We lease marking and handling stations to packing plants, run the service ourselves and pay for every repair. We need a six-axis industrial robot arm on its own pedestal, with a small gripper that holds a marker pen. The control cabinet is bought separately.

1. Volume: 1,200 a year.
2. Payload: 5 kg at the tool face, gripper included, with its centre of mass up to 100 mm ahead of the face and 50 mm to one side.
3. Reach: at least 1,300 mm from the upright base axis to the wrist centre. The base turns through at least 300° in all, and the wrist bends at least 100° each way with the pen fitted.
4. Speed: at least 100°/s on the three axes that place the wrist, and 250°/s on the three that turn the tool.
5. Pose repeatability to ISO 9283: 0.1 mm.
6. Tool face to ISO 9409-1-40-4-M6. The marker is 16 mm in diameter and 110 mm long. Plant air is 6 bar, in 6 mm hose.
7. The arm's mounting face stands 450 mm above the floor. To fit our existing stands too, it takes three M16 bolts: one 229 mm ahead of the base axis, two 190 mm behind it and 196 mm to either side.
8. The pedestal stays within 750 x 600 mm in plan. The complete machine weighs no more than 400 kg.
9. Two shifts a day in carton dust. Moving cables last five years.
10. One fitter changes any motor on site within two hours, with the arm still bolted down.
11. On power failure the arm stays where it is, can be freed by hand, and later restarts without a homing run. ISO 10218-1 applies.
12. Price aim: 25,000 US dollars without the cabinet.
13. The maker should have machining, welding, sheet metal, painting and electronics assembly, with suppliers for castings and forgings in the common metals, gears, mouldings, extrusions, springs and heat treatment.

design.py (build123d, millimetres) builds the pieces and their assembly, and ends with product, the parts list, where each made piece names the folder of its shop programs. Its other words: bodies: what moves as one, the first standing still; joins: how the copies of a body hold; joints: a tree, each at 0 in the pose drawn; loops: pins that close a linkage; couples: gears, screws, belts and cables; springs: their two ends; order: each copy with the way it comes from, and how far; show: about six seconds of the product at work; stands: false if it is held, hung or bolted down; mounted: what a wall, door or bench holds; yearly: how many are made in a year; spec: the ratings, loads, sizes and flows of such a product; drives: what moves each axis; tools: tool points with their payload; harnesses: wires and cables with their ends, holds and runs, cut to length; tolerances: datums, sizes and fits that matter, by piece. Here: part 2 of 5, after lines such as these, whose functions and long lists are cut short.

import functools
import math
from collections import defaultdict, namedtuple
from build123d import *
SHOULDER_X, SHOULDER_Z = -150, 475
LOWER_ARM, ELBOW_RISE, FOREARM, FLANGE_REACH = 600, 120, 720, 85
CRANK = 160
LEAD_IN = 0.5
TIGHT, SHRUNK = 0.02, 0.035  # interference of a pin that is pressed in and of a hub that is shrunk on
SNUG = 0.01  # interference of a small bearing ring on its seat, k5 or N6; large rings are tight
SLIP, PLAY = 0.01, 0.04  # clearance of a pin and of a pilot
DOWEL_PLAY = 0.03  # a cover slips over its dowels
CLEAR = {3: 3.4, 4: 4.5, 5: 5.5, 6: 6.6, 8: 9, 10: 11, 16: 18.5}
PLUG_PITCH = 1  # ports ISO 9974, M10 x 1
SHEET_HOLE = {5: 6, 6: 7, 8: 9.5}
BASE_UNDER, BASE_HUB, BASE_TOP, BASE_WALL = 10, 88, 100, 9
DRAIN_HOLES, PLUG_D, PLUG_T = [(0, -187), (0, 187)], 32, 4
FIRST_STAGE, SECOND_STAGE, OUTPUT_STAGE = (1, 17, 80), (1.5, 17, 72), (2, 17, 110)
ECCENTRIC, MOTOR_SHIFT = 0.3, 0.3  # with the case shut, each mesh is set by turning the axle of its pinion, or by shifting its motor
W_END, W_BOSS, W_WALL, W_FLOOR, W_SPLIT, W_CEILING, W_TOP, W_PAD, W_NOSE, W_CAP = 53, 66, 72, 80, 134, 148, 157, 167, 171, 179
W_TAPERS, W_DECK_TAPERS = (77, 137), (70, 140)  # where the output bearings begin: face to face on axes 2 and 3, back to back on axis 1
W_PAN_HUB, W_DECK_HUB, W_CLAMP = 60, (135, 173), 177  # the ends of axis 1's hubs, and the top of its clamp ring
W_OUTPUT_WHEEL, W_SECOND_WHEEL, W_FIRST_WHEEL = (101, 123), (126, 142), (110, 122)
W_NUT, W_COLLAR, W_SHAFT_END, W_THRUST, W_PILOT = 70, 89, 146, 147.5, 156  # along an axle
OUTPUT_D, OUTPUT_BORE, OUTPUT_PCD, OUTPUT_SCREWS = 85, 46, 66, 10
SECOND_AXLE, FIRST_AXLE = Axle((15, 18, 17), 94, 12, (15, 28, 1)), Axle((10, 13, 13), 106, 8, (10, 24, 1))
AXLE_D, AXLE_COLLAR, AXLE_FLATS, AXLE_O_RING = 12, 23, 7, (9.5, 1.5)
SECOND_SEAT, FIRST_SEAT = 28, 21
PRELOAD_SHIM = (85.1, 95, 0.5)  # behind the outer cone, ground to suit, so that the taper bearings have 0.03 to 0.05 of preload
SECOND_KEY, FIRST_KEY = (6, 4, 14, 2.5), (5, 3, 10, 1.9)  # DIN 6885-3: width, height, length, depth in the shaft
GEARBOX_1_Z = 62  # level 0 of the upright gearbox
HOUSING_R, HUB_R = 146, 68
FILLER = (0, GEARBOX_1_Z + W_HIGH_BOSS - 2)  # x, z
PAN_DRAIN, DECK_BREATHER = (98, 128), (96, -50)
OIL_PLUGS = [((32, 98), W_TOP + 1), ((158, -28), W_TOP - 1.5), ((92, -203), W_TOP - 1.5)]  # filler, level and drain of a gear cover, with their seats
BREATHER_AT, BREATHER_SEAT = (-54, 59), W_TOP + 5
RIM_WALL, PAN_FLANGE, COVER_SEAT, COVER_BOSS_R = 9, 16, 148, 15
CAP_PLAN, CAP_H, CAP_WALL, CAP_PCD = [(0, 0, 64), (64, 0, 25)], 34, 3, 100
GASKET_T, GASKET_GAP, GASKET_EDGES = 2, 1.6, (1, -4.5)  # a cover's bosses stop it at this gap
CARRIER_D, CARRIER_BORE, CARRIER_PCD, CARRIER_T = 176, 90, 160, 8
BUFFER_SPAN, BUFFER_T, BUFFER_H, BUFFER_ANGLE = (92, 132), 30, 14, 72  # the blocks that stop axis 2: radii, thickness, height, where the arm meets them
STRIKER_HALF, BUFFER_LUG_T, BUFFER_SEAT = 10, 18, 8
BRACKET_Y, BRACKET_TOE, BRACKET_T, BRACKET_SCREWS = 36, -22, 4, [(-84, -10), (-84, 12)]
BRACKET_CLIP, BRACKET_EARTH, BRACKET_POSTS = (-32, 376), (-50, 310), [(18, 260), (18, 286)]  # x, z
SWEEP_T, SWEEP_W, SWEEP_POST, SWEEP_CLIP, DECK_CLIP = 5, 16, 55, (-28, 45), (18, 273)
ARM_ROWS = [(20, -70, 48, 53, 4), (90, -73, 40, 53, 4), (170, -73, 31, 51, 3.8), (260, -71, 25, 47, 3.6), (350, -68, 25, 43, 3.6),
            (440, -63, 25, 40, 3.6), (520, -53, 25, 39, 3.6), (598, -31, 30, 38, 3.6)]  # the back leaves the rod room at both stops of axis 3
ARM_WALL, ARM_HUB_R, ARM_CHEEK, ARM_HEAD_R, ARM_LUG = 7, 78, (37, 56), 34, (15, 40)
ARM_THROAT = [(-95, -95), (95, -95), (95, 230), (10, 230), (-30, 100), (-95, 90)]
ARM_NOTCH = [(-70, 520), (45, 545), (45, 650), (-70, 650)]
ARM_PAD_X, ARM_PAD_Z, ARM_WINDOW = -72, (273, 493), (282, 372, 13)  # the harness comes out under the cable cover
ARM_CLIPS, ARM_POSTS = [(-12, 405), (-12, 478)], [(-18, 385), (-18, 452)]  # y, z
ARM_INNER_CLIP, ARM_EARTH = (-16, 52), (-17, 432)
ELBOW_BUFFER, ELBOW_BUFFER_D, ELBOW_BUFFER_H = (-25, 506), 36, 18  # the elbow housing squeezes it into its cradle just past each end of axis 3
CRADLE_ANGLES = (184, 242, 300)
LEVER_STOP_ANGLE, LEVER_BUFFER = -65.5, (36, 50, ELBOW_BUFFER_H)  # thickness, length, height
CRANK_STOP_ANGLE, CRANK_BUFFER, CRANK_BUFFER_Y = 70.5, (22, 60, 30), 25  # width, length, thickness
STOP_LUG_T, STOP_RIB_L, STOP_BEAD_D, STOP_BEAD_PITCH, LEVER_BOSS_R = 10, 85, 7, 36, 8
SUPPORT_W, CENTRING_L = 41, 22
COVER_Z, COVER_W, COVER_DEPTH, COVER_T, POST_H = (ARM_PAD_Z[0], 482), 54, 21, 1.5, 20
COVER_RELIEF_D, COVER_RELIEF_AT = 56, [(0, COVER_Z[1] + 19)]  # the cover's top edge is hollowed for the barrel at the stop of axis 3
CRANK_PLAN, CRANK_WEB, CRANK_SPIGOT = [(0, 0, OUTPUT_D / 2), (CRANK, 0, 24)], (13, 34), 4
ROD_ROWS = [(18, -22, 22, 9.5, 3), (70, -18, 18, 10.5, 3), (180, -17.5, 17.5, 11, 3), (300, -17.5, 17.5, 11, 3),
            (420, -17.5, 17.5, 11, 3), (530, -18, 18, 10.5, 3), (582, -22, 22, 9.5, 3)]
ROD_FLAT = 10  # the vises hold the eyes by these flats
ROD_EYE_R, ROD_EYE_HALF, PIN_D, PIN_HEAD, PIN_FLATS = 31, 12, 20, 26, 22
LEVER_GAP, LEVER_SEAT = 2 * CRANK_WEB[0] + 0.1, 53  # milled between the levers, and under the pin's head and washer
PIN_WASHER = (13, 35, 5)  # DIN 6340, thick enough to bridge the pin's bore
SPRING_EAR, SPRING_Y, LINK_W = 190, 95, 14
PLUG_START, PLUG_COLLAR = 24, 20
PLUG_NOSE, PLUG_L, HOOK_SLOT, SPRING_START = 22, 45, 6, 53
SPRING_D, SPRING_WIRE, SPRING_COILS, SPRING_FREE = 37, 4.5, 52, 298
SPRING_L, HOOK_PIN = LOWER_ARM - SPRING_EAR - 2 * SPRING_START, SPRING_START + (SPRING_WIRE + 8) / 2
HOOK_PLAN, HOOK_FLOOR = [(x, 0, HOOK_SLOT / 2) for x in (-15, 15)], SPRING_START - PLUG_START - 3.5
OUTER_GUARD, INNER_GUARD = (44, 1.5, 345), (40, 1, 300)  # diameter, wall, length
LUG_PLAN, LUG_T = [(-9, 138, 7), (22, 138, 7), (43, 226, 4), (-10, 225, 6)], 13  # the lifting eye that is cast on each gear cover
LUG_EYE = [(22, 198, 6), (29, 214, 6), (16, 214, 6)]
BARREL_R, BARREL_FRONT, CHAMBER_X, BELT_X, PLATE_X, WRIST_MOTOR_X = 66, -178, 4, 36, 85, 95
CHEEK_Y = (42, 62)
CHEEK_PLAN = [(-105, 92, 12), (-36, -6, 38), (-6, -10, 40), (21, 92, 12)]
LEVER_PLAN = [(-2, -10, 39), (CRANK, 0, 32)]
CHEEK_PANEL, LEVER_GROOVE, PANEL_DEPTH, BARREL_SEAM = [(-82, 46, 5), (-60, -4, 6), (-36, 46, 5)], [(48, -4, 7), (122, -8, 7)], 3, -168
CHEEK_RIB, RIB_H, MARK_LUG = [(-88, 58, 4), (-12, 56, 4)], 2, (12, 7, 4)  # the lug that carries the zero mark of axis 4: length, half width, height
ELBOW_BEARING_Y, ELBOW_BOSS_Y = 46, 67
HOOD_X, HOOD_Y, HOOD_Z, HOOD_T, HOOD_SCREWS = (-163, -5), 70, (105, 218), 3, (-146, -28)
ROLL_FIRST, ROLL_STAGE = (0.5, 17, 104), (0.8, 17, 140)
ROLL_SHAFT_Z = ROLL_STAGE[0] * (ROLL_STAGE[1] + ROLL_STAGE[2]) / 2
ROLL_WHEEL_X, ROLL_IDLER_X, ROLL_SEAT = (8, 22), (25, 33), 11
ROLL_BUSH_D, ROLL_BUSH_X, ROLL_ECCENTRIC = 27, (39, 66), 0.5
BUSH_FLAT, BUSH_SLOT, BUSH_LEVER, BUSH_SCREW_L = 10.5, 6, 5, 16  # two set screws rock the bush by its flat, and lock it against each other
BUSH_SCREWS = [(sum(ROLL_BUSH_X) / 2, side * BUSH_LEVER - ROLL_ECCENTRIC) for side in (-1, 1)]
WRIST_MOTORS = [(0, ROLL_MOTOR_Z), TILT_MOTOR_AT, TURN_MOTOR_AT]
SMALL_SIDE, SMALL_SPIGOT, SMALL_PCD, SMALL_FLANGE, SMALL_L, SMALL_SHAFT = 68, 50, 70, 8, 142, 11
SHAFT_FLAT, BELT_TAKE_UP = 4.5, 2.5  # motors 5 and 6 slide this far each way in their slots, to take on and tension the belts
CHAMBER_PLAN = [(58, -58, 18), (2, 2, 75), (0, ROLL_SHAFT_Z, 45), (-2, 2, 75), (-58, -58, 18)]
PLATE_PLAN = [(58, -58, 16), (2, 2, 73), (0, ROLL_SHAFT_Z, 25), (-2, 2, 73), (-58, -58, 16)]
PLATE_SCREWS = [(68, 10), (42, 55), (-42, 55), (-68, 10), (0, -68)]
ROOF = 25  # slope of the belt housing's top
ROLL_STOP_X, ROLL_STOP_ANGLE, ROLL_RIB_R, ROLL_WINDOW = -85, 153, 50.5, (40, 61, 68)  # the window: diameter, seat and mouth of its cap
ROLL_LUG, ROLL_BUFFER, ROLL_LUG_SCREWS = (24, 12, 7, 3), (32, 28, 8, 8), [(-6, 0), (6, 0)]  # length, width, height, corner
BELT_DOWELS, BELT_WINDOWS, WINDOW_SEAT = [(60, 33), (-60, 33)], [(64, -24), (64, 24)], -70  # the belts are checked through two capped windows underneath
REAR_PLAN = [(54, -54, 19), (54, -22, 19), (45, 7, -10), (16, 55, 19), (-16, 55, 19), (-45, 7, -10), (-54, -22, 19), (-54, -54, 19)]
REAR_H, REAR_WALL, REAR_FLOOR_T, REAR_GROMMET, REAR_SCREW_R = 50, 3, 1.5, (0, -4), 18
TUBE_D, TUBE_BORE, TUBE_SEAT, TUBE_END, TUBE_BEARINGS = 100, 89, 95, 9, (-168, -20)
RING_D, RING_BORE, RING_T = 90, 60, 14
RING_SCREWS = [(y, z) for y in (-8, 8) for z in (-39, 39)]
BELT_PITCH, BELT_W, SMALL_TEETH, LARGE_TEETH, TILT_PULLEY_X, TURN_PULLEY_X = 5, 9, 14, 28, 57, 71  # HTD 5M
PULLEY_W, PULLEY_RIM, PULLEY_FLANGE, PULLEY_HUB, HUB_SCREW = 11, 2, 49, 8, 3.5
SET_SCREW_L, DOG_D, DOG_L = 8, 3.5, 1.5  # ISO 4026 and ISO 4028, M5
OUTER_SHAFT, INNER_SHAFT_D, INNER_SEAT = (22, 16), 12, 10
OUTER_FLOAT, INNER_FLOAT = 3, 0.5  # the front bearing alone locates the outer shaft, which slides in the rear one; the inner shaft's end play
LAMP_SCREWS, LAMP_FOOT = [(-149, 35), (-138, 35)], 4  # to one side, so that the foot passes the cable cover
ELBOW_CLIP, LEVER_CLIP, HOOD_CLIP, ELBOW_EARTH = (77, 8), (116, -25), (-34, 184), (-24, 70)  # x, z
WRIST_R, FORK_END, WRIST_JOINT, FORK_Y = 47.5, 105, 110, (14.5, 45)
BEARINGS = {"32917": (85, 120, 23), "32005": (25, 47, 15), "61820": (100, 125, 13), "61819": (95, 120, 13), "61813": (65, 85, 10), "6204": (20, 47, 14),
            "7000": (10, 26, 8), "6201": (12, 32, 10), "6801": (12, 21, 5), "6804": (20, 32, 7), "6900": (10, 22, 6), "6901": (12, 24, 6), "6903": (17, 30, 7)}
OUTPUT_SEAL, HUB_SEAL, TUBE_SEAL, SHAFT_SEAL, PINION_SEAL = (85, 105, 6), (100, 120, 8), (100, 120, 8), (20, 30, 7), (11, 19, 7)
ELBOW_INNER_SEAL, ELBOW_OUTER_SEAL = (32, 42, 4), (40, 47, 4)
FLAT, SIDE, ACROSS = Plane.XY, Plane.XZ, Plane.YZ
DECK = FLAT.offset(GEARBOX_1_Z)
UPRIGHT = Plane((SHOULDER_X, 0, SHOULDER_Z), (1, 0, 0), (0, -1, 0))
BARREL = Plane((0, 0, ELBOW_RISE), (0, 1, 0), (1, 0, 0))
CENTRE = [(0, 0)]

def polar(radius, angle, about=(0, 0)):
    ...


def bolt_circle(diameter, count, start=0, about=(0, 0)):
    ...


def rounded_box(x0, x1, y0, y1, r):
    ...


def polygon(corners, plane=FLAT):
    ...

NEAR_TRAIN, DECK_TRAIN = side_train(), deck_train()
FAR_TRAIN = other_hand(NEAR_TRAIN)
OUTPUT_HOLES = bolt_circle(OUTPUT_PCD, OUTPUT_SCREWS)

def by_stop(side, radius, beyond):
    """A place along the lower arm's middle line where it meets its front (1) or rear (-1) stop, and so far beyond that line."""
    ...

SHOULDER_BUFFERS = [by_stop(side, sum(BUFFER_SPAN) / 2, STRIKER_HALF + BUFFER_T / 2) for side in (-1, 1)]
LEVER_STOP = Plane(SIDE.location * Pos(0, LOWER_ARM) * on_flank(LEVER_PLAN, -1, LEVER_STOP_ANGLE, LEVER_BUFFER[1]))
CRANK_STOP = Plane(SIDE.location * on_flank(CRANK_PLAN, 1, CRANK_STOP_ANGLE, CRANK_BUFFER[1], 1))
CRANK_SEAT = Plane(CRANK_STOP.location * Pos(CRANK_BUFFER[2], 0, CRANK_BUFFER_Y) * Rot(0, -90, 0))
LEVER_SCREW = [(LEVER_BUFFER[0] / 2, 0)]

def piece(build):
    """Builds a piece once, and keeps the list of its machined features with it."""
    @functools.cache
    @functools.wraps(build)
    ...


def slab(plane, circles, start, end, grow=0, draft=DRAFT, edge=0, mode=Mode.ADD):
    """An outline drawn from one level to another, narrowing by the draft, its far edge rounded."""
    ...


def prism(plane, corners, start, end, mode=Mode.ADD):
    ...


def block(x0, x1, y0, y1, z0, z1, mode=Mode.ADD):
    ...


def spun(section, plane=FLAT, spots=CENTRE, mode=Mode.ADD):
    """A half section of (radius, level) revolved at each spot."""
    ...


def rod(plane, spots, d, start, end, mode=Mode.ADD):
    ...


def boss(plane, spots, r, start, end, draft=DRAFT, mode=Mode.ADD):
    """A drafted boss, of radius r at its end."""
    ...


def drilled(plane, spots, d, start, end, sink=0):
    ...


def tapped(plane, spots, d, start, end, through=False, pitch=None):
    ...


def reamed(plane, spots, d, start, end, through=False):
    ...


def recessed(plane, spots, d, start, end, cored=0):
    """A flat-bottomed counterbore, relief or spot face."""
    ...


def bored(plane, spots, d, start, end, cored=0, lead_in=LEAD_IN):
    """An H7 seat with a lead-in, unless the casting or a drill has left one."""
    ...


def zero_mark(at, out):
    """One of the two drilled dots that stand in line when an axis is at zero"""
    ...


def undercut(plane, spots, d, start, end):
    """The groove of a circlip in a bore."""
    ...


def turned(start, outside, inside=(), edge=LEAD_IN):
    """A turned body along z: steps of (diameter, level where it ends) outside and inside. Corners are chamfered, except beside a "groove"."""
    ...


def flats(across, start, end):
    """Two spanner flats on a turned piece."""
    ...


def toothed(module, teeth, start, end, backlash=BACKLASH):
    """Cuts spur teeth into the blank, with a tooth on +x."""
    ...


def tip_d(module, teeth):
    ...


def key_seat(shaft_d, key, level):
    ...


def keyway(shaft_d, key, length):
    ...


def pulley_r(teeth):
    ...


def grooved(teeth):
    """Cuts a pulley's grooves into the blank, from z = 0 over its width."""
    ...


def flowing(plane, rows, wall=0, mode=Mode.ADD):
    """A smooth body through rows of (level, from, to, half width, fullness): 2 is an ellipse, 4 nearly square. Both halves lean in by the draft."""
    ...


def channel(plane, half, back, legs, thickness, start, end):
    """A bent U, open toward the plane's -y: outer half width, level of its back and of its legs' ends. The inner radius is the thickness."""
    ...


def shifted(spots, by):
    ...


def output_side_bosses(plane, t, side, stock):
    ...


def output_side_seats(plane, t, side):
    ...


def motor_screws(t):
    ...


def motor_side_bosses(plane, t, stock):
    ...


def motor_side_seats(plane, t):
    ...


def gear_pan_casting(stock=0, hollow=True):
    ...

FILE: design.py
@piece
def make_gear_pan():
    t = DECK_TRAIN
    with BuildPart() as part:
        add(gear_pan_casting())
        output_side_seats(FLAT, t, 1)
        recessed(FLAT, t[:2], 32, W_NUT - 4, W_NUT)
        recessed(FLAT, t.screws, 14, W_WALL, W_SPLIT - PAN_FLANGE)
        drilled(FLAT, t.screws, CLEAR[8], W_SPLIT, W_SPLIT - PAN_FLANGE - 3)
        reamed(FLAT, t.dowels, 8, W_SPLIT, W_SPLIT - 12)
        recessed(FLAT, [PAN_DRAIN], 17, W_WALL, W_WALL + 1)
        tapped(FLAT, [PAN_DRAIN], 10, W_WALL + 1, W_FLOOR + 2, through=True, pitch=PLUG_PITCH)
        zero_mark((17.5 - HOUSING_R, 0, 90), (-1, 0, 0))
    return part.part


def shoulder_casting(stock=0):
    deck, t = DECK_TRAIN, NEAR_TRAIN
    with BuildPart() as necks:
        for side in (1, -1):
            slab(SIDE, [(-230, 222, 10), (5, 222, 10), (5, 380, 10), (-230, 380, 10)], side * W_WALL, side * (W_SPLIT - 3), edge=6)
        spun([(0, 205), (138, 205), (146, 225), (168, 262), (200, 305), (250, 365), (250, 400), (0, 400)], mode=Mode.INTERSECT)
    with BuildPart() as part:
        slab(DECK, deck.plan, W_SPLIT, W_TOP, edge=6)
        if stock:
            slab(DECK, deck.plan, W_SPLIT, W_SPLIT - stock)
        boss(DECK, CENTRE, HUB_R, W_TOP - 1, W_DECK_HUB[1], draft=5)
        slab(DECK, [(*spot, 14) for spot in BRACKET_SCREWS], W_TOP - 1, W_PAD)
        add(necks.part)
        slab(DECK, deck.plan, W_SPLIT - 4, W_CEILING, grow=-25, edge=4, mode=Mode.SUBTRACT)
        motor_side_bosses(DECK, deck, stock)
        boss(UPRIGHT, CENTRE, CARRIER_D / 2 + 2, W_WALL + 1, W_BOSS - stock, draft=0)
        for side in (1, -1):
            slab(UPRIGHT, t.plan, side * W_WALL, side * (W_SPLIT + stock), grow=2)
            slab(UPRIGHT, [(-24, 135, 10), (24, 135, 10), (0, SPRING_EAR, 16)], side * W_WALL, side * (SPRING_Y - LINK_W / 2 - 2), edge=3)
            boss(UPRIGHT, [(0, SPRING_EAR)], 8, side * W_FLOOR, side * (SPRING_Y - LINK_W / 2 + 2), draft=5)
            slab(UPRIGHT, t.plan, side * (W_SPLIT + 4), side * W_FLOOR, grow=-RIM_WALL, edge=6, mode=Mode.SUBTRACT)
            boss(UPRIGHT, t.screws + t.dowels, 9, side * (W_FLOOR - 1), side * W_SPLIT)
            if stock:
                boss(UPRIGHT, t.screws + t.dowels, 8.9, side * W_SPLIT, side * (W_SPLIT + stock))
            output_side_bosses(UPRIGHT, t, side, stock)
            for end in (1, -1):  # the lugs behind the buffers
                corners = rounded_box(*BUFFER_SPAN, STRIKER_HALF + BUFFER_T, STRIKER_HALF + BUFFER_T + BUFFER_LUG_T, 3)
                slab(UPRIGHT, [(*by_stop(end, u, v), r) for u, v, r in corners[::end]], side * (W_WALL + 1), side * (W_WALL - BUFFER_H), draft=1.2)
    return part.part


@piece
def make_shoulder_housing():
    deck, t, ear = DECK_TRAIN, NEAR_TRAIN, SPRING_Y - LINK_W / 2
    with BuildPart() as part:
        add(shoulder_casting())
        motor_side_seats(DECK, deck)
        tapped(DECK, motor_screws(deck)[::3], 8, W_PAD, W_CEILING + 1, through=True)
        open_above = [(x, y) for x, y in deck.screws if (x > 100 or abs(y) < 50) and math.dist((x, y), deck.motor) > 90]
        tapped(DECK, [spot for spot in deck.screws if spot not in open_above], 8, W_SPLIT, W_SPLIT + 16)
        tapped(DECK, open_above, 8, W_SPLIT, W_TOP, through=True)
        tapped(DECK, BRACKET_SCREWS, 6, W_PAD, W_PAD - 10)
        recessed(SIDE, [FILLER], 15, HOUSING_R + 1, HOUSING_R - 2)
        tapped(SIDE, [FILLER], 10, HOUSING_R - 2, HOUSING_R - 13, pitch=PLUG_PITCH)
        drilled(SIDE, [FILLER], 6, HOUSING_R - 15, HOUSING_R - 30)
        tapped(DECK, [DECK_BREATHER], 5, W_CEILING, W_TOP, through=True)
        x, z = polar(HUB_R + 1, 225, (SHOULDER_X, SHOULDER_Z))
        zero_mark((x, W_BOSS + 3, z), (-1, 0, -1))
        for side in (1, -1):
            output_side_seats(UPRIGHT, t, side)
            tapped(UPRIGHT, t.screws, 8, side * W_SPLIT, side * (W_SPLIT - 19))
            reamed(UPRIGHT, t.dowels, 8, side * W_SPLIT, side * (W_SPLIT - 12))
            tapped(UPRIGHT, SHOULDER_BUFFERS, 8, side * W_FLOOR, side * W_WALL, through=True)
            recessed(UPRIGHT, [(0, SPRING_EAR)], 20, side * (ear + 2), side * ear)
            tapped(UPRIGHT, [(0, SPRING_EAR)], 10, side * ear, side * W_WALL, through=True)
        recessed(UPRIGHT, bolt_circle(CARRIER_PCD, 6), 16, W_FLOOR, W_FLOOR - 3)
        drilled(UPRIGHT, bolt_circle(CARRIER_PCD, 6), CLEAR[8], W_FLOOR - 3, W_BOSS - 4)
    return part.part


def handed(t, spots):
    """Places or circles of the near gear cover, for either cover."""
    return spots if t == NEAR_TRAIN else [(x, -z, *more) for x, z, *more in spots[::-1]]


def gear_cover_casting(t, stock=0, hollow=True):
    with BuildPart() as bosses:  # they keep a full wall between the counterbores and the oil
        boss(FLAT, t.screws, COVER_BOSS_R, W_CEILING + 0.5, W_SPLIT - stock, draft=1.2)
        boss(FLAT, t.dowels, 10.5, W_CEILING + 0.5, W_SPLIT - stock, draft=1.2)
        slab(FLAT, t.plan, W_SPLIT - 4, W_TOP, grow=-4, draft=0, mode=Mode.INTERSECT)
    with BuildPart() as part:
        slab(FLAT, t.plan, W_SPLIT, W_TOP, edge=14)
        spun([(0, W_TOP - 1), (122, W_TOP - 1), (122, W_TOP), (84, W_TOP + 6), (73, W_TOP + 12), (69, W_CAP), (0, W_CAP)])
        slab(FLAT, handed(t, LUG_PLAN), W_SPLIT, W_SPLIT + LUG_T, edge=2)
        slab(FLAT, handed(t, LUG_EYE), W_SPLIT + LUG_T, W_SPLIT, mode=Mode.SUBTRACT)
        if stock:
            slab(FLAT, t.plan, W_SPLIT, W_SPLIT - stock)
        if hollow:
            slab(FLAT, t.plan, W_SPLIT - 4, W_CEILING, grow=-RIM_WALL, edge=8, mode=Mode.SUBTRACT)
        add(bosses.part)
        motor_side_bosses(FLAT, t, stock)
    return part.part


def gear_cover(t):
    with BuildPart() as part:
        add(gear_cover_casting(t))
        motor_side_seats(FLAT, t)
        bored(FLAT, CENTRE, 125, W_CAP, W_NOSE, cored=96)
        recessed(FLAT, t.screws, 18, W_PAD, COVER_SEAT)
        drilled(FLAT, t.screws, CLEAR[8], COVER_SEAT, W_SPLIT - 1)
        for plug, seat in OIL_PLUGS:
            recessed(FLAT, handed(t, [plug]), 17, seat + 5, seat)
            tapped(FLAT, handed(t, [plug]), 10, seat, W_CEILING - 1, through=True, pitch=PLUG_PITCH)
        recessed(FLAT, handed(t, [BREATHER_AT]), 12, BREATHER_SEAT + 8, BREATHER_SEAT)
        tapped(FLAT, handed(t, [BREATHER_AT]), 5, BREATHER_SEAT, W_CEILING, through=True)
        drilled(FLAT, handed(t, [(0, SPRING_EAR)]), 17, W_SPLIT, W_SPLIT + LUG_T + 0.5)  # the way in for the spring's screw
    return part.part


@piece
def make_near_gear_cover():
    return gear_cover(NEAR_TRAIN)


@piece
def make_far_gear_cover():
    return gear_cover(FAR_TRAIN)


def output_web(stock=1):
    """The forged hollow on each side of the output wheel's web, as half sections."""
    middle, half = sum(W_OUTPUT_WHEEL) / 2, (W_OUTPUT_WHEEL[1] - W_OUTPUT_WHEEL[0]) / 2 + stock
    lean = (half - 7) / 4
    return [[(r, middle + way * z) for r, z in ((54 - lean, half), (54, 7), (57, 5), (96, 5), (99, 7), (99 + lean, half))] for way in (-1, 1)]


@piece
def make_output_wheel():
    (module, _, teeth), seat = OUTPUT_STAGE, OUTPUT_D + TIGHT
    with BuildPart() as part:
        turned(W_END, [(seat, W_TAPERS[0] + BEARINGS["32917"][2]), (94, W_OUTPUT_WHEEL[0]), (tip_d(module, teeth), W_OUTPUT_WHEEL[1]),
                       (94, W_TAPERS[1] - PRELOAD_SHIM[2]), (seat, W_NOSE)], [(OUTPUT_BORE, W_NOSE)])
        for hollow in output_web():
            spun(hollow, mode=Mode.SUBTRACT)
        recessed(FLAT, OUTPUT_HOLES, 14, W_NOSE, W_PAD)
        drilled(FLAT, OUTPUT_HOLES, CLEAR[8], W_PAD, (W_END + W_PAD) / 2 - 1)
        drilled(FLAT, OUTPUT_HOLES, CLEAR[8], W_END, (W_END + W_PAD) / 2)
        toothed(module, teeth, *W_OUTPUT_WHEEL)
    return part.part


@piece
def make_second_shaft():
    """The bore of each pinion shaft is a raceway: it is honed to size after the wheel has been shrunk on."""
    (module, teeth, _), start, end = OUTPUT_STAGE, W_OUTPUT_WHEEL[0] - 2, W_SECOND_WHEEL[0]
    with BuildPart() as part:
        turned(SECOND_AXLE.start, [(27, start), (tip_d(module, teeth), end), (SECOND_SEAT + SHRUNK, W_SHAFT_END)], [(SECOND_AXLE.cage[1], W_SHAFT_END)])
        key_seat(SECOND_SEAT, SECOND_KEY, sum(W_SECOND_WHEEL) / 2)
        toothed(module, teeth, start, end)
    return part.part


@piece
def make_first_shaft():
    (module, teeth, _), start, end = SECOND_STAGE, W_FIRST_WHEEL[1], W_SECOND_WHEEL[1] + 1
    with BuildPart() as part:
        turned(FIRST_AXLE.start, [(FIRST_SEAT + SHRUNK, start), (tip_d(module, teeth), end), (20, W_SHAFT_END)], [(FIRST_AXLE.cage[1], W_SHAFT_END)])
        key_seat(FIRST_SEAT, FIRST_KEY, sum(W_FIRST_WHEEL) / 2)
        toothed(module, teeth, start, end)
    return part.part


def raceway_section(axle):
    """An axle's raceway about its own centre, from the lead-in to the collar."""
    r = (axle.cage[0] - SLIP) / 2
    return [(r - 0.3, W_THRUST - 0.4), (r, W_THRUST - 0.7), (r, axle.start)]


def eccentric_axle(axle):
    """Its stem stands out of the shut case, is turned by its flats until the mesh has no play, and is locked by a nut. The raceway lies toward +x"""
    tip, groove, race = W_NUT - 11, W_NUT + 5, raceway_section(axle)
    with BuildPart() as part:
        turned(tip, [(9, tip + 4), (AXLE_D, W_NUT + 1), (9.4, W_NUT + 3.5, "groove"), (AXLE_D - SLIP, groove), (AXLE_D - 1.6 * AXLE_O_RING[1], groove + 2, "groove"),
                     (AXLE_D - SLIP, W_COLLAR), (AXLE_COLLAR, axle.start), (axle.cage[0] + 1.5, race[0][1]), (axle.pilot - SLIP, W_PILOT)], edge=0.3)
        spun([*race, (AXLE_COLLAR, axle.start), (AXLE_COLLAR, race[0][1])], FLAT, [(ECCENTRIC, 0)], Mode.SUBTRACT)
        flats(AXLE_FLATS, tip, tip + 4)
    return part.part


@piece
def make_second_axle():
    return eccentric_axle(SECOND_AXLE)


@piece
def make_first_axle():
    return eccentric_axle(FIRST_AXLE)


def keyed_wheel(stage, levels, bore, key):
    module, _, teeth = stage
    width = levels[1] - levels[0]
    with BuildPart() as part:
        turned(0, [(tip_d(module, teeth), width)], [(bore, width)])
        keyway(bore, key, width)
        toothed(module, teeth, 0, width)
    return part.part


@piece
def make_second_wheel():
    return keyed_wheel(SECOND_STAGE, W_SECOND_WHEEL, SECOND_SEAT, SECOND_KEY)


@piece
def make_first_wheel():
    return keyed_wheel(FIRST_STAGE, W_FIRST_WHEEL, FIRST_SEAT, FIRST_KEY)


@piece
def make_seal_sleeve():
    """Pressed onto the foot of axis 1's shaft: it centres the shaft in the base, backs the lower cone and carries the seal's lip"""
    with BuildPart() as part:
        turned(W_END, [(HUB_SEAL[0] - PLAY, W_DECK_TAPERS[0] - 2), (PRELOAD_SHIM[1], W_DECK_TAPERS[0])], [(OUTPUT_D - TIGHT, W_DECK_TAPERS[0])])
    return part.part


@piece
def make_clamp_ring():
    """The screws of axis 1 draw it down on the shaft's end; its skirt then preloads the two cones through the shim"""
    start = W_DECK_TAPERS[1] + BEARINGS["32917"][2] + PRELOAD_SHIM[2]
    with BuildPart() as part:
        turned(start, [(HUB_SEAL[0], W_CLAMP)], [(PRELOAD_SHIM[0], W_NOSE), (OUTPUT_BORE + 5, W_CLAMP)])
        drilled(FLAT, OUTPUT_HOLES, CLEAR[8], W_CLAMP, W_NOSE - 0.5)
    return part.part


@piece
def make_cable_guide():
    """Lines the bore of axis 1, so that the harness turns on plastic"""
    start = BASE_HUB - GEARBOX_1_Z - 1
    with BuildPart() as part:
        turned(start, [(OUTPUT_BORE - 1, W_NOSE - 20), (OUTPUT_BORE + 0.08, W_NOSE), (OUTPUT_BORE + 4, W_NOSE + 3)], [(OUTPUT_BORE - 6, W_NOSE + 3)], edge=1.2)
    return part.part


def cup(plan, height, wall, screws, clear, foot, hollow):
    """A die-cast cup that stands on the feet of its screw bosses, with its rim on a gasket at z = 0."""
    with BuildPart() as part:
        slab(FLAT, plan, GASKET_GAP, height, edge=wall + 3)
        if hollow:
            slab(FLAT, plan, GASKET_GAP, height - wall, grow=-wall, edge=3, mode=Mode.SUBTRACT)
        boss(FLAT, screws, clear / 2 + 2.75, height - 2, foot, draft=1.5)
        if hollow:
            boss(FLAT, screws, clear / 2, 0, height - 5, draft=1.3, mode=Mode.SUBTRACT)
        boss(FLAT, screws, clear / 2 + 1.85, height, height - 5, draft=4, mode=Mode.SUBTRACT)
    return part.part


def gasket(plan):
    """Self-adhesive rubber under a cover's rim, squeezed by a fifth"""
    with BuildPart() as part:
        for grow, mode in zip(GASKET_EDGES, (Mode.ADD, Mode.SUBTRACT)):
            slab(FLAT, plan, 0, GASKET_T, grow, draft=0, mode=mode)
    return part.part


@piece
def make_cap_gasket():
    return gasket(CAP_PLAN)


def motor_cap_casting(hollow=True):
    return cup(CAP_PLAN, CAP_H, CAP_WALL, bolt_circle(CAP_PCD, 4, 45), CLEAR[5], GASKET_GAP, hollow)


@piece
def make_motor_cap():
    with BuildPart() as part:
        add(motor_cap_casting())
    return part.part


@piece
def make_bearing_carrier():
    """The support bearing slides on it and centres it; its screws are tightened after the arm has been bolted to its wheel"""
    with BuildPart() as part:
        turned(SUPPORT_W - 2, [(BEARINGS["61820"][0] - 2 * SLIP, W_BOSS - CARRIER_T), (CARRIER_D, W_BOSS)], [(CARRIER_BORE, W_BOSS)])
        tapped(FLAT, bolt_circle(CARRIER_PCD, 6), 8, W_BOSS, W_BOSS - CARRIER_T, through=True)
    return part.part


@piece
def make_centring_sleeve():
    """Centres the lower arm in the ground bore of its wheel, from a seat that is bored in one set-up with the support bearing's"""
    end = ARM_CHEEK[0] + CENTRING_L
    with BuildPart() as part:
        turned(ARM_CHEEK[0], [(OUTPUT_BORE + 2 * TIGHT, W_END - 2), (OUTPUT_BORE - 1, W_END, "groove"), (OUTPUT_BORE - SLIP, end)], [(OUTPUT_BORE - 8, end)])
    return part.part


def bracket_blade():
    """The upright of the harness bracket: (x, height above its foot's underside)."""
    return [(-100, 2 * BRACKET_T), (-72, 2 * BRACKET_T), (-72, 23), (30, 23), (30, 56), (-20, 160), (-46, 160), (-100, 50)]


@piece
def make_harness_bracket():
    t, foot = BRACKET_T, GEARBOX_1_Z + W_PAD
    (x0, _), (x1, _) = bracket_blade()[:2]
    with BuildPart() as part:
        with BuildSketch(ACROSS.offset(x0)):
            with Locations((BRACKET_Y - t, 2 * t)):
                Circle(2 * t)
                Circle(t, mode=Mode.SUBTRACT)
                Rectangle(2 * t, 2 * t, align=(Align.MIN, Align.MAX), mode=Mode.INTERSECT)
        extrude(amount=x1 - x0)
        block(x0, x1, BRACKET_TOE, BRACKET_Y - t, 0, t)
        prism(SIDE, bracket_blade(), -BRACKET_Y - t, -BRACKET_Y)
        rod(FLAT, BRACKET_SCREWS, SHEET_HOLE[6], 0, t, Mode.SUBTRACT)
        tapped(SIDE, shifted([*BRACKET_POSTS, BRACKET_CLIP, BRACKET_EARTH], (0, -foot)), 5, -BRACKET_Y - t, -BRACKET_Y, through=True)
    return part.part


@piece
def make_harness_arm():
    """A flat bar with a head that passes the cable guide, and a toe that sweeps round under the base's ribs."""
    half, ((head, low), (_, high)), (toe, foot) = SWEEP_W / 2, BRACKET_POSTS, SWEEP_CLIP
    with BuildPart() as part:
        with BuildSketch() as plan:
            add(polygon([(toe - half, foot - half), (half, foot - half), (half, low - half), (head + half, low - half), (head + half, high + half),
                         (-half, high + half), (-half, foot + half), (toe - half, foot + half)]))
            fillet(plan.vertices(), SWEEP_T)
        extrude(amount=SWEEP_T)
        rod(FLAT, BRACKET_POSTS, CLEAR[5], 0, SWEEP_T, Mode.SUBTRACT)
        tapped(FLAT, [DECK_CLIP, SWEEP_CLIP], 5, SWEEP_T, 0, through=True)
    return part.part


# ---------------------------------------------------------------- lower arm, crank, rod and springs

def lower_arm_outside(stock=0):
    thickness, length, height = LEVER_BUFFER
    with BuildPart() as part:
        flowing(FLAT, ARM_ROWS)
        for side in (1, -1):
            slab(SIDE, [(0, 0, ARM_HUB_R + 1)], 0, side * (ARM_CHEEK[1] + stock))
            slab(SIDE, [(0, LOWER_ARM, ARM_HEAD_R)], 0, side * (ARM_LUG[1] + stock))
            slab(SIDE, rounded_box(ARM_PAD_X - 3, -50, ARM_PAD_Z[0] + 3, ARM_PAD_Z[1] - 3, 5), 0, side * (COVER_W / 2 - 3), draft=1.2)
            boss(SIDE, [ELBOW_BUFFER], 16, side * 25, side * (ARM_LUG[1] + 3), draft=10)
            slab(SIDE, [(*polar(ELBOW_BUFFER_D / 2 + 2, angle, ELBOW_BUFFER), 7) for angle in CRADLE_ANGLES], side * 5, side * (ARM_LUG[1] + ELBOW_BUFFER_H))
            boss(LEVER_STOP, LEVER_SCREW, LEVER_BOSS_R, side * 5, side * (ARM_LUG[1] + 1))
            slab(LEVER_STOP, rounded_box(thickness, thickness + STOP_LUG_T, -length / 2, length / 2, 3), side * 30, side * (ARM_LUG[1] + height), draft=1.2)
            slab(SIDE, rounded_box(-STRIKER_HALF, STRIKER_HALF, *BUFFER_SPAN, 3), side * 45, side * (W_WALL - 4), draft=1.2)
    return part.part

def crank_buffer_seat():
    """A lug on the near wall of the throat, with a rib from each of its ends to the arm's front"""
    width, length, thickness = CRANK_BUFFER
    half, edge = length / 2, CRANK_BUFFER_Y - width / 2
    with BuildPart() as seat:
        slab(CRANK_STOP, rounded_box(thickness, thickness + STOP_RIB_L, -half, half, 3), edge, ARM_CHEEK[1], draft=0)
        slab(CRANK_STOP, rounded_box(thickness + STOP_LUG_T, 2 * STOP_RIB_L, ARM_WALL - half, half - ARM_WALL, 5), edge, ARM_CHEEK[1], mode=Mode.SUBTRACT)
        rod(CRANK_STOP, [(thickness, way * STOP_BEAD_PITCH / 2) for way in (-1, 1)], STOP_BEAD_D, edge + width, ARM_CHEEK[1])  # two beads keep the block from turning
    return seat.part


def lower_arm_room():
    """The cored room, with the throat for the crank, the harness window and the notch between the lugs"""
    low, high, half = ARM_WINDOW
    with BuildPart() as room:
        flowing(FLAT, ARM_ROWS, ARM_WALL)
        block(-100, 100, -60, 60, ARM_HUB_R + 4, LOWER_ARM - ARM_HEAD_R - 2, Mode.INTERSECT)
        prism(SIDE, ARM_THROAT, -ARM_CHEEK[0], ARM_CHEEK[0])
        add(crank_buffer_seat(), mode=Mode.SUBTRACT)
        prism(SIDE, ARM_NOTCH, -ARM_LUG[0], ARM_LUG[0])
        slab(ACROSS, [(3, low + half, half), (3, high - half, half)], ARM_PAD_X - 15, -50, draft=0)
    return room.part


@piece
def make_lower_arm():
    elbow = [(0, LOWER_ARM)]
    with BuildPart() as part:
        add(lower_arm_outside())
        add(lower_arm_room(), mode=Mode.SUBTRACT)
        bored(SIDE, CENTRE, BEARINGS["61820"][1] - TIGHT, ARM_CHEEK[1], SUPPORT_W)
        recessed(SIDE, CENTRE, 118, SUPPORT_W, ARM_CHEEK[0] - 1)
        bored(SIDE, CENTRE, OUTPUT_BORE, 1 - ARM_CHEEK[0], -ARM_CHEEK[1], lead_in=0)
        recessed(SIDE, CENTRE, OUTPUT_D + 2, -ARM_CHEEK[1], -W_END)
        tapped(SIDE, OUTPUT_HOLES, 8, -W_END, -ARM_CHEEK[0], through=True)
        tapped(SIDE, [ARM_INNER_CLIP], 5, -ARM_CHEEK[1], -ARM_CHEEK[0], through=True)
        for side in (1, -1):
            bored(SIDE, elbow, 25, side * ARM_LUG[1], side * (ARM_LUG[1] - 8))
            tapped(SIDE, elbow, 16, side * (ARM_LUG[1] - 8), side * ARM_LUG[0], through=True)
            recessed(SIDE, [ELBOW_BUFFER], ELBOW_BUFFER_D, side * (ARM_LUG[1] + ELBOW_BUFFER_H), side * (ARM_LUG[1] + 1))
            tapped(SIDE, [ELBOW_BUFFER], 8, side * (ARM_LUG[1] + 1), side * 28, through=True)
            tapped(LEVER_STOP, LEVER_SCREW, 8, side * (ARM_LUG[1] + 1), side * 22, through=True)
        tapped(CRANK_SEAT, CENTRE, 8, 0, -STOP_LUG_T - 2, through=True)
        block(ARM_PAD_X - 5, ARM_PAD_X, -COVER_W / 2, COVER_W / 2, *ARM_PAD_Z, Mode.SUBTRACT)
        tapped(ACROSS, [*ARM_CLIPS, *ARM_POSTS, ARM_EARTH], 5, ARM_PAD_X, ARM_PAD_X + 11)
        x, z = polar(ARM_HUB_R - 0.8, 225)
        zero_mark((x, ARM_CHEEK[1] - 4, z), (-1, 0, -1))
        zero_mark((1.2 - ARM_HEAD_R, ARM_LUG[1] - 4, LOWER_ARM), (-1, 0, 0))
    return part.part


def crank_casting(stock=0):
    with BuildPart() as part:
        slab(SIDE, CRANK_PLAN, *CRANK_WEB, grow=1, edge=3)
        slab(SIDE, CRANK_PLAN[:1], CRANK_WEB[0], W_END + (CRANK_SPIGOT + stock if stock else 0))
        if stock:
            slab(SIDE, CRANK_PLAN, CRANK_WEB[0], CRANK_WEB[0] - stock, grow=1)
        slab(SIDE, [(72, 0, 23), (118, 0, 17)], CRANK_WEB[1] + 1, CRANK_WEB[0] + 10, draft=10, edge=4, mode=Mode.SUBTRACT)
    return part.part


@piece
def make_crank():
    r, end = (OUTPUT_BORE - PLAY) / 2, W_END + CRANK_SPIGOT
    with BuildPart() as part:
        add(crank_casting())
        spun([(0, W_END), (r, W_END), (r, end - LEAD_IN), (r - LEAD_IN, end), (0, end)], SIDE)
        recessed(SIDE, CENTRE, 36, end, CRANK_WEB[0] - 0.5)
        tapped(SIDE, OUTPUT_HOLES, 8, W_END, W_END - 19)
        bored(SIDE, [(CRANK, 0)], PIN_D, CRANK_WEB[0], CRANK_WEB[0] + 6)
        tapped(SIDE, [(CRANK, 0)], 12, CRANK_WEB[0] + 6, CRANK_WEB[1], through=True)
    return part.part


def rod_casting(stock=0):
    with BuildPart() as part:
        flowing(FLAT, ROD_ROWS)
        for z in (0, LOWER_ARM - ROD_FLAT):
            for side in (1, -1):
                slab(SIDE, [(0, z, ROD_EYE_R), (0, z + ROD_FLAT, ROD_EYE_R)], 0, side * (ROD_EYE_HALF + stock))
    return part.part


@piece
def make_parallel_rod():
    (_, outside, width), eyes = BEARINGS["6204"], [(0, 0), (0, LOWER_ARM)]
    with BuildPart() as part:
        add(rod_casting())
        bored(SIDE, eyes, outside, -ROD_EYE_HALF, width / 2)
        recessed(SIDE, eyes, outside - 6, width / 2, ROD_EYE_HALF + 0.5)
        undercut(SIDE, eyes, 49.5, -width / 2 - 1.85, -width / 2)  # for DIN 472, 47
    return part.part


@piece
def make_crank_pin():
    with BuildPart() as part:
        turned(-14, [(PIN_HEAD, -7), (PIN_D - SLIP, CRANK_WEB[0] + 5), (9.4, CRANK_WEB[0] + 8, "groove"), (12, CRANK_WEB[1])])
        flats(PIN_FLATS, -14, -9)
    return part.part


@piece
def make_rod_pin():
    nut = LEVER_SEAT + PIN_WASHER[2]
    with BuildPart() as part:
        turned(-CHEEK_Y[1], [(PIN_HEAD + 2, -LEVER_SEAT), (PIN_D - SLIP, LEVER_SEAT - 2), (PIN_D - 2, LEVER_SEAT - 1), (12.8, nut - 2),
                             (9.4, nut + 1, "groove"), (12, nut + 12)])
        flats(PIN_FLATS + 2, -CHEEK_Y[1], 5 - CHEEK_Y[1])
    return part.part


def plain_ring(bore, outside, length):
    with BuildPart() as part:
        turned(0, [(outside, length)], [(bore, length)], edge=0.3)
    return part.part


@piece
def make_rod_spacer():
    return plain_ring(PIN_D + 0.2, PIN_HEAD + 1, CRANK_WEB[0] - BEARINGS["6204"][2] / 2)


@piece
def make_elbow_shim_ring():
    return plain_ring(25.05, ELBOW_INNER_SEAL[0], ELBOW_BEARING_Y - ARM_LUG[1])


@piece
def make_elbow_shaft():
    end = SPRING_Y - LINK_W / 2
    with BuildPart() as part:
        turned(ARM_LUG[0] + 1, [(16, 29.5), (13, 33, "groove"), (24.99, 61), (32, 62.5), (ELBOW_OUTER_SEAL[0], ELBOW_BOSS_Y + 1), (48, ELBOW_BOSS_Y + 3),
                                (22, end - 4), (15, end)])
        flats(19, end - 4, end - 14)
        tapped(FLAT, CENTRE, 10, end, end - 19)
    return part.part


@piece
def make_balance_spring():
    with BuildPart() as part:
        with BuildSketch():
            Circle(SPRING_D / 2)
            Circle(SPRING_D / 2 - SPRING_WIRE, mode=Mode.SUBTRACT)
        extrude(amount=SPRING_L)
    return part.part


@piece
def make_spring_plug():
    """The spring's hook hangs on a pin in its slot; either guard is bonded to its collar"""
    outer, inner = (d - 2 * wall - 0.3 for d, wall, _ in (OUTER_GUARD, INNER_GUARD))
    with BuildPart() as part:
        turned(0, [(outer, PLUG_COLLAR / 2), (inner, PLUG_COLLAR), (PLUG_NOSE, PLUG_L)])
        tapped(FLAT, CENTRE, 10, 0, HOOK_FLOOR)
        slab(FLAT, HOOK_PLAN, HOOK_FLOOR, PLUG_L, draft=0, mode=Mode.SUBTRACT)
        reamed(SIDE, [(0, HOOK_PIN - PLUG_START)], 8 - TIGHT, PLUG_NOSE / 2, -PLUG_NOSE / 2, through=True)
    return part.part


def guard(d, wall, length):
    with BuildPart() as part:
        with BuildSketch():
            Circle(d / 2)
            Circle(d / 2 - wall, mode=Mode.SUBTRACT)
        extrude(amount=length)
    return part.part


@piece
def make_outer_guard():
    return guard(*OUTER_GUARD)


@piece
def make_inner_guard():
    return guard(*INNER_GUARD)


@piece
def make_cable_cover():
    front = POST_H + COVER_T - ARM_PAD_X
    with BuildPart() as part:
        channel(Plane((0, 0, 0), (0, 1, 0), (0, 0, 1)), COVER_W / 2, front, front - COVER_DEPTH, COVER_T, *COVER_Z)
        rod(ACROSS, ARM_POSTS, SHEET_HOLE[5], -front, COVER_T - front, Mode.SUBTRACT)
        rod(ACROSS, COVER_RELIEF_AT, COVER_RELIEF_D, -front, COVER_T - front, Mode.SUBTRACT)
    return part.part


# ---------------------------------------------------------------- upper arm

def elbow_outside(stock=0):
    (length, half, height), top = MARK_LUG, ELBOW_RISE + BARREL_R
    with BuildPart() as part:
        rod(BARREL, CENTRE, 2 * BARREL_R, BARREL_FRONT - stock, 10)
        spun([(BARREL_R + 0.3, BARREL_SEAM - 2), (BARREL_R + 0.3, BARREL_SEAM + 2), (BARREL_R - 1.2, BARREL_SEAM)], BARREL, mode=Mode.SUBTRACT)
        slab(BARREL, CHAMBER_PLAN, BELT_X + stock, -3, draft=0, edge=7)
        for side in (1, -1):
            slab(SIDE, CHEEK_PLAN, side * CHEEK_Y[0], side * CHEEK_Y[1], edge=5)
            slab(SIDE, LEVER_PLAN, side * CHEEK_Y[0], side * (CHEEK_Y[1] - 1), edge=5)
            slab(SIDE, CHEEK_PANEL, side * CHEEK_Y[1], side * (CHEEK_Y[1] - PANEL_DEPTH), draft=30, mode=Mode.SUBTRACT)
            slab(SIDE, LEVER_GROOVE, side * (CHEEK_Y[1] - 1), side * (CHEEK_Y[1] - 1 - PANEL_DEPTH), draft=30, mode=Mode.SUBTRACT)
            slab(SIDE, CHEEK_RIB, side * CHEEK_Y[1], side * (CHEEK_Y[1] + RIB_H), draft=30)
            slab(SIDE, rounded_box(BARREL_FRONT + 1, BARREL_FRONT + 1 + length, top - 6, top + height, 2), 0, side * half, edge=1)
            boss(SIDE, CENTRE, 28, side * (CHEEK_Y[1] - 3), side * (ELBOW_BOSS_Y + 2), draft=8)
            inner = LEVER_GAP / 2
            spun([(r, side * y) for r, y in ((0, inner - stock), (17 - stock, inner - stock), (19, inner + 2), (20, CHEEK_Y[0] + 1), (0, CHEEK_Y[0] + 1))], SIDE, [(CRANK, 0)])
            boss(SIDE, [(x, ELBOW_RISE) for x in HOOD_SCREWS], 10, side * 50, side * HOOD_Y)
        boss(SIDE, [(ROLL_STOP_X, ELBOW_RISE)], ROLL_WINDOW[0] / 2 + 6, -50, -ROLL_WINDOW[2], draft=8)
        slab(FLAT, [(*spot, 6.5) for spot in LAMP_SCREWS], 72, ELBOW_RISE - BARREL_R - 1)
    return part.part


def elbow_room():
    """The cored bore with its stop rib, whose flanks lie flat against the buffer, and the gear chamber of axis 4"""
    flank_line = [polar(ROLL_BUFFER[1] / 2, ROLL_STOP_ANGLE + 90, polar(r, ROLL_STOP_ANGLE)) for r in (ROLL_RIB_R - 1, BARREL_R)]
    with BuildPart() as room:
        spun([(0, BARREL_FRONT - 30), (52, BARREL_FRONT - 30), (52, -130), (60, -118), (60, -50), (52, -38), (52, CHAMBER_X), (62, CHAMBER_X), (62, BELT_X + 30), (0, BELT_X + 30)], BARREL)
        rod(BARREL, [(0, ROLL_SHAFT_Z)], 62, CHAMBER_X, BELT_X + 30)
        prism(BARREL, flank_line + [(y, -z) for y, z in flank_line[::-1]], ROLL_STOP_X - 22, ROLL_STOP_X + 22, Mode.SUBTRACT)
    return room.part


@piece
def make_elbow_housing():
    _, outside, width = BEARINGS["61819"]
    with BuildPart() as part:
        add(elbow_outside())
        add(elbow_room(), mode=Mode.SUBTRACT)
        bored(BARREL, CENTRE, outside, BARREL_FRONT, TUBE_BEARINGS[0] + width, cored=104)
        recessed(BARREL, CENTRE, outside - 8, TUBE_BEARINGS[0] + width, TUBE_BEARINGS[0] + width + 1, cored=104)
        bored(BARREL, CENTRE, outside, CHAMBER_X, TUBE_BEARINGS[1], cored=104)
        recessed(BARREL, CENTRE, outside - 8, TUBE_BEARINGS[1], TUBE_BEARINGS[1] - 1, cored=104)
        cap, seat, mouth = ROLL_WINDOW
        bored(SIDE, [(ROLL_STOP_X, ELBOW_RISE)], cap, -mouth, -seat)
        recessed(SIDE, [(ROLL_STOP_X, ELBOW_RISE)], cap - 3, -seat, 6 - seat)
        tapped(BARREL, PLATE_SCREWS, 6, BELT_X, BELT_X - 15)
        reamed(BARREL, BELT_DOWELS, 6, BELT_X, BELT_X - 9)
        for side in (1, -1):
            recessed(SIDE, CENTRE, 60, side * (ELBOW_BOSS_Y + 2), side * ELBOW_BOSS_Y)
            bored(SIDE, CENTRE, BEARINGS["32005"][1] - SHRUNK, side * ELBOW_BOSS_Y, side * ELBOW_BEARING_Y)
            bored(SIDE, CENTRE, ELBOW_INNER_SEAL[1], side * ELBOW_BEARING_Y, side * (CHEEK_Y[0] - 1))
            recessed(SIDE, [(CRANK, 0)], 36, side * CHEEK_Y[1], side * LEVER_SEAT)
            tapped(SIDE, [(x, ELBOW_RISE) for x in HOOD_SCREWS], 8, side * HOOD_Y, side * 51, through=True)
        reamed(SIDE, [(CRANK, 0)], PIN_D, LEVER_SEAT, -CHEEK_Y[1], through=True)
        tapped(SIDE, [ELBOW_CLIP, LEVER_CLIP], 5, CHEEK_Y[1] - 1, CHEEK_Y[0], through=True)
        tapped(SIDE, [ELBOW_EARTH], 5, -CHEEK_Y[1], 12 - CHEEK_Y[1])
        tapped(FLAT, LAMP_SCREWS, 4, ELBOW_RISE - BARREL_R - 1, ELBOW_RISE - BARREL_R + 9)
        zero_mark((-79.7, CHEEK_Y[0] + 5, 0), (-12, 0, -5))
        zero_mark((BARREL_FRONT + 6, 0, ELBOW_RISE + BARREL_R + MARK_LUG[2]), (0, 0, 1))
    return part.part


def belt_housing_casting(stock=0, hollow=True):
    with BuildPart() as part:
        slab(ACROSS, CHAMBER_PLAN, BELT_X, PLATE_X + stock)
        slab(ACROSS, PLATE_PLAN, BELT_X, PLATE_X + stock, (PLATE_X - BELT_X) * math.tan(math.radians(ROOF)), ROOF, mode=Mode.INTERSECT)
        if stock:
            slab(ACROSS, CHAMBER_PLAN, BELT_X, BELT_X - stock)
        if hollow:
            slab(ACROSS, [(42, -42, 19), (2, 0, 58), (23, 50, 7.5), (0, ROLL_SHAFT_Z, -18), (-23, 50, 7.5), (-2, 0, 58), (-42, -42, 19)], PLATE_X + 4, BELT_X + 8, edge=3, mode=Mode.SUBTRACT)
    return part.part


@piece
def make_belt_housing():
    with BuildPart() as part:
        add(belt_housing_casting())
        bored(ACROSS, CENTRE, SHAFT_SEAL[1], BELT_X, BELT_X + 9)
        bored(ACROSS, WRIST_MOTORS[:1], PINION_SEAL[1], BELT_X, BELT_X + 9)
        bored(ACROSS, [(-ROLL_ECCENTRIC, ROLL_SHAFT_Z)], ROLL_BUSH_D, BELT_X, ROLL_BUSH_X[1])
        recessed(ACROSS, [(-ROLL_ECCENTRIC, ROLL_SHAFT_Z)], 18, ROLL_BUSH_X[1], ROLL_BUSH_X[1] + 1)
        bored(FLAT, BELT_WINDOWS, PLUG_D, WINDOW_SEAT - 6, WINDOW_SEAT)
        recessed(FLAT, BELT_WINDOWS, 25, WINDOW_SEAT, WINDOW_SEAT + 11)
        drilled(ACROSS, PLATE_SCREWS, CLEAR[6], BELT_X, PLATE_X + 0.5)
        heads = ROLL_SHAFT_Z + BUSH_FLAT + BUSH_SCREW_L
        recessed(FLAT, BUSH_SCREWS, 6.5, heads + 16, heads)
        tapped(FLAT, BUSH_SCREWS, 5, heads, ROLL_SHAFT_Z + BUSH_FLAT, through=True)
        reamed(ACROSS, BELT_DOWELS, 6 + DOWEL_PLAY, BELT_X, BELT_X + 8)
        reamed(ACROSS, BELT_DOWELS, 6, PLATE_X, PLATE_X - 9)
    return part.part


@piece
def make_motor_plate():
    t = WRIST_MOTOR_X - PLATE_X
    with BuildPart() as part:
        slab(FLAT, PLATE_PLAN, 0, t, draft=0)
        recessed(FLAT, WRIST_MOTORS[:1], SMALL_SPIGOT + 2 * MOTOR_SHIFT, t, -0.5)
        recessed(FLAT, WRIST_MOTORS[1:], SMALL_SPIGOT + 2 * BELT_TAKE_UP + 1, t, -0.5)
        recessed(FLAT, CENTRE, 28, 0, 7)  # room for the hub of the turn pulley
        tapped(FLAT, [spot for motor in WRIST_MOTORS for spot in bolt_circle(SMALL_PCD, 4, 45, motor)], 5, t, 0, through=True)
        drilled(FLAT, PLATE_SCREWS, CLEAR[6], t, -0.5)
        reamed(FLAT, BELT_DOWELS, 6 + DOWEL_PLAY, t, 0, through=True)
    return part.part


def rear_screws():
    return [polar(REAR_SCREW_R, angle, motor) for motor, angle in zip(WRIST_MOTORS, (90, 180, 0))]


def rear_cover_casting(hollow=True):
    return cup(REAR_PLAN, REAR_H, REAR_WALL, rear_screws(), CLEAR[6], 0, hollow)


@piece
def make_rear_cover():
    with BuildPart() as part:
        add(rear_cover_casting())
        drilled(FLAT, [REAR_GROMMET], 18, REAR_H, REAR_H - REAR_WALL - 1)
    return part.part


@piece
def make_rear_floor():
    """Closes the rear cover between the three motors, whose sockets stand in its windows"""
    with BuildPart() as part:
        slab(FLAT, REAR_PLAN, 0, REAR_FLOOR_T, GASKET_EDGES[0], draft=0)
        for (y, z), (wide, high) in zip(WRIST_MOTORS, ((15, 12), (12, 15), (12, 15))):
            slab(FLAT, rounded_box(y - wide, y + wide, z - high, z + high, 2), 0, REAR_FLOOR_T, draft=0, mode=Mode.SUBTRACT)
        rod(FLAT, rear_screws(), SHEET_HOLE[6], 0, REAR_FLOOR_T, Mode.SUBTRACT)
    return part.part


@piece
def make_rear_gasket():
    return gasket(REAR_PLAN)


TUBE_L = FOREARM - WRIST_JOINT + TUBE_END


@piece
def make_arm_tube():
    with BuildPart() as part:
        turned(0, [(TUBE_D, TUBE_L - TUBE_END + TUBE_BEARINGS[0]), (TUBE_SEAT, TUBE_L)], [(RING_D, RING_T), (TUBE_BORE, TUBE_L - RING_T), (RING_D, TUBE_L)])
        tapped(ACROSS, [(0, TUBE_L - TUBE_END + ROLL_STOP_X + x) for x, _ in ROLL_LUG_SCREWS], 5, TUBE_SEAT / 2, TUBE_BORE / 2 - 0.5, through=True)
        zero_mark((0, TUBE_D / 2, TUBE_L - TUBE_END + BARREL_FRONT - 5), (0, 1, 0))
    return part.part


def stop_plan(length, width, _, corner):
    return rounded_box(-length / 2, length / 2, -width / 2, width / 2, corner)


@piece
def make_roll_stop_lug():
    """Its hollow underside sits on the tube."""
    with BuildPart() as part:
        slab(FLAT, stop_plan(*ROLL_LUG), -1, ROLL_LUG[2], draft=0)
        rod(ACROSS, [(0, -TUBE_SEAT / 2)], TUBE_SEAT, -ROLL_LUG[0], ROLL_LUG[0], Mode.SUBTRACT)
        drilled(FLAT, ROLL_LUG_SCREWS, 5.2, ROLL_LUG[2], -1)
    return part.part


@piece
def make_roll_buffer():
    """Cut from sheet of 90 Shore A, and bonded round the lug."""
    with BuildPart() as part:
        for sizes, mode in ((ROLL_BUFFER, Mode.ADD), (ROLL_LUG, Mode.SUBTRACT)):
            slab(FLAT, stop_plan(*sizes), 0, ROLL_BUFFER[2], draft=0, mode=mode)
    return part.part


@piece
def make_tube_ring():
    with BuildPart() as part:
        turned(0, [(RING_D - PLAY, RING_T)], [(RING_BORE, RING_T)])
        tapped(FLAT, RING_SCREWS, 5, RING_T, 0, through=True)
    return part.part


@piece
def make_roll_wheel():
    """Bolted to the tube's end, its skirt draws the two tube bearings together"""
    (module, _, teeth), (_, outside, width), (start, end) = ROLL_STAGE, BEARINGS["6804"], ROLL_WHEEL_X
    with BuildPart() as part:
        turned(TUBE_BEARINGS[1] + BEARINGS["61819"][2], [(102.5, start), (tip_d(module, teeth), end)], [(TUBE_SEAT + PLAY, TUBE_END), (outside - SNUG, TUBE_END + width), (outside - 4, end)])
        recessed(FLAT, RING_SCREWS, 10, end, end - 6.5)
        drilled(FLAT, RING_SCREWS, CLEAR[5], end - 6.5, TUBE_END - 0.5)
        toothed(module, teeth, start, end)
    return part.part


@piece
def make_roll_shaft():
    (module, teeth, _), bore = ROLL_STAGE, BEARINGS["6900"][0]
    with BuildPart() as part:
        turned(ROLL_WHEEL_X[0] - 1, [(tip_d(module, teeth), ROLL_IDLER_X[0]), (ROLL_SEAT + SHRUNK, ROLL_BUSH_X[0] - 0.5), (bore + SNUG, ROLL_BUSH_X[1])], edge=0.3)
        toothed(module, teeth, ROLL_WHEEL_X[0] - 1, ROLL_IDLER_X[0])
    return part.part


@piece
def make_roll_intermediate_wheel():
    (module, _, teeth), (start, end) = ROLL_FIRST, ROLL_IDLER_X
    with BuildPart() as part:
        turned(start, [(tip_d(module, teeth), end), (13.6, ROLL_BUSH_X[0])], [(ROLL_SEAT, ROLL_BUSH_X[0])], edge=0.3)
        toothed(module, teeth, start, end)
    return part.part


@piece
def make_roll_bush():
    """Its bearing seats lie toward +x, and its flat toward -y."""
    (_, outside, width), length = BEARINGS["6900"], ROLL_BUSH_X[1] - ROLL_BUSH_X[0]
    with BuildPart() as part:
        turned(0, [(ROLL_BUSH_D - DOWEL_PLAY, length)], [(15, length)], edge=0.3)
        for mouth, way in ((length, -1), (0, 1)):
            bored(FLAT, [(ROLL_ECCENTRIC, 0)], outside, mouth, mouth + way * width)
            recessed(FLAT, [(ROLL_ECCENTRIC, 0)], outside - 3, mouth + way * width, mouth + way * (width + 1))
        block(-ROLL_BUSH_D, ROLL_BUSH_D, -BUSH_FLAT, -ROLL_BUSH_D, (length - BUSH_SLOT) / 2, (length + BUSH_SLOT) / 2, Mode.SUBTRACT)
    return part.part


SET_SCREW_Z = PULLEY_W + HUB_SCREW
TILT_SCREW_Z, TURN_SCREW_Z = SET_SCREW_Z + PULLEY_RIM, -HUB_SCREW


@piece
def make_motor_pulley():
    """Its set screw bears on the flat of the motor's shaft."""
    end = PULLEY_W + PULLEY_HUB
    with BuildPart() as part:
        turned(0, [(2 * pulley_r(SMALL_TEETH) + 1, PULLEY_W), (2 * (SHAFT_FLAT + SET_SCREW_L), end)], [(SMALL_SHAFT, end)], edge=0.3)
        grooved(SMALL_TEETH)
        tapped(ACROSS, [(0, SET_SCREW_Z)], 5, SHAFT_FLAT + SET_SCREW_L, 4, through=True)
    return part.part


def dog_screw_seat(shaft_d):
    """The radius of a hub whose screws' dog points stand in holes of its shaft."""
    return shaft_d / 2 + SET_SCREW_L - DOG_L


@piece
def make_tilt_pulley():
    (_, outside, width), bore, end = BEARINGS["6801"], SHAFT_SEAL[0], PULLEY_W + PULLEY_RIM + PULLEY_HUB
    with BuildPart() as part:
        turned(0, [(2 * pulley_r(LARGE_TEETH) + 1, PULLEY_W), (PULLEY_FLANGE, PULLEY_W + PULLEY_RIM), (2 * dog_screw_seat(bore), end)], [(outside - SNUG, width), (bore, end)], edge=0.3)
        grooved(LARGE_TEETH)
        for plane in (ACROSS, SIDE):
            tapped(plane, [(0, TILT_SCREW_Z)], 5, dog_screw_seat(bore), bore / 2 - 1, through=True)
    return part.part


@piece
def make_turn_pulley():
    hub, end = dog_screw_seat(INNER_SHAFT_D), TURN_PULLEY_X - TILT_PULLEY_X - INNER_FLOAT
    with BuildPart() as part:
        turned(-PULLEY_HUB, [(2 * hub, 0), (2 * pulley_r(LARGE_TEETH) + 1, PULLEY_W), (PULLEY_FLANGE, end - 1), (14.6, end)], [(INNER_SHAFT_D, end)], edge=0.3)
        grooved(LARGE_TEETH)
        for plane in (ACROSS, SIDE):
            tapped(plane, [(0, TURN_SCREW_Z)], 5, hub, INNER_SHAFT_D / 2 - 1, through=True)
    return part.part
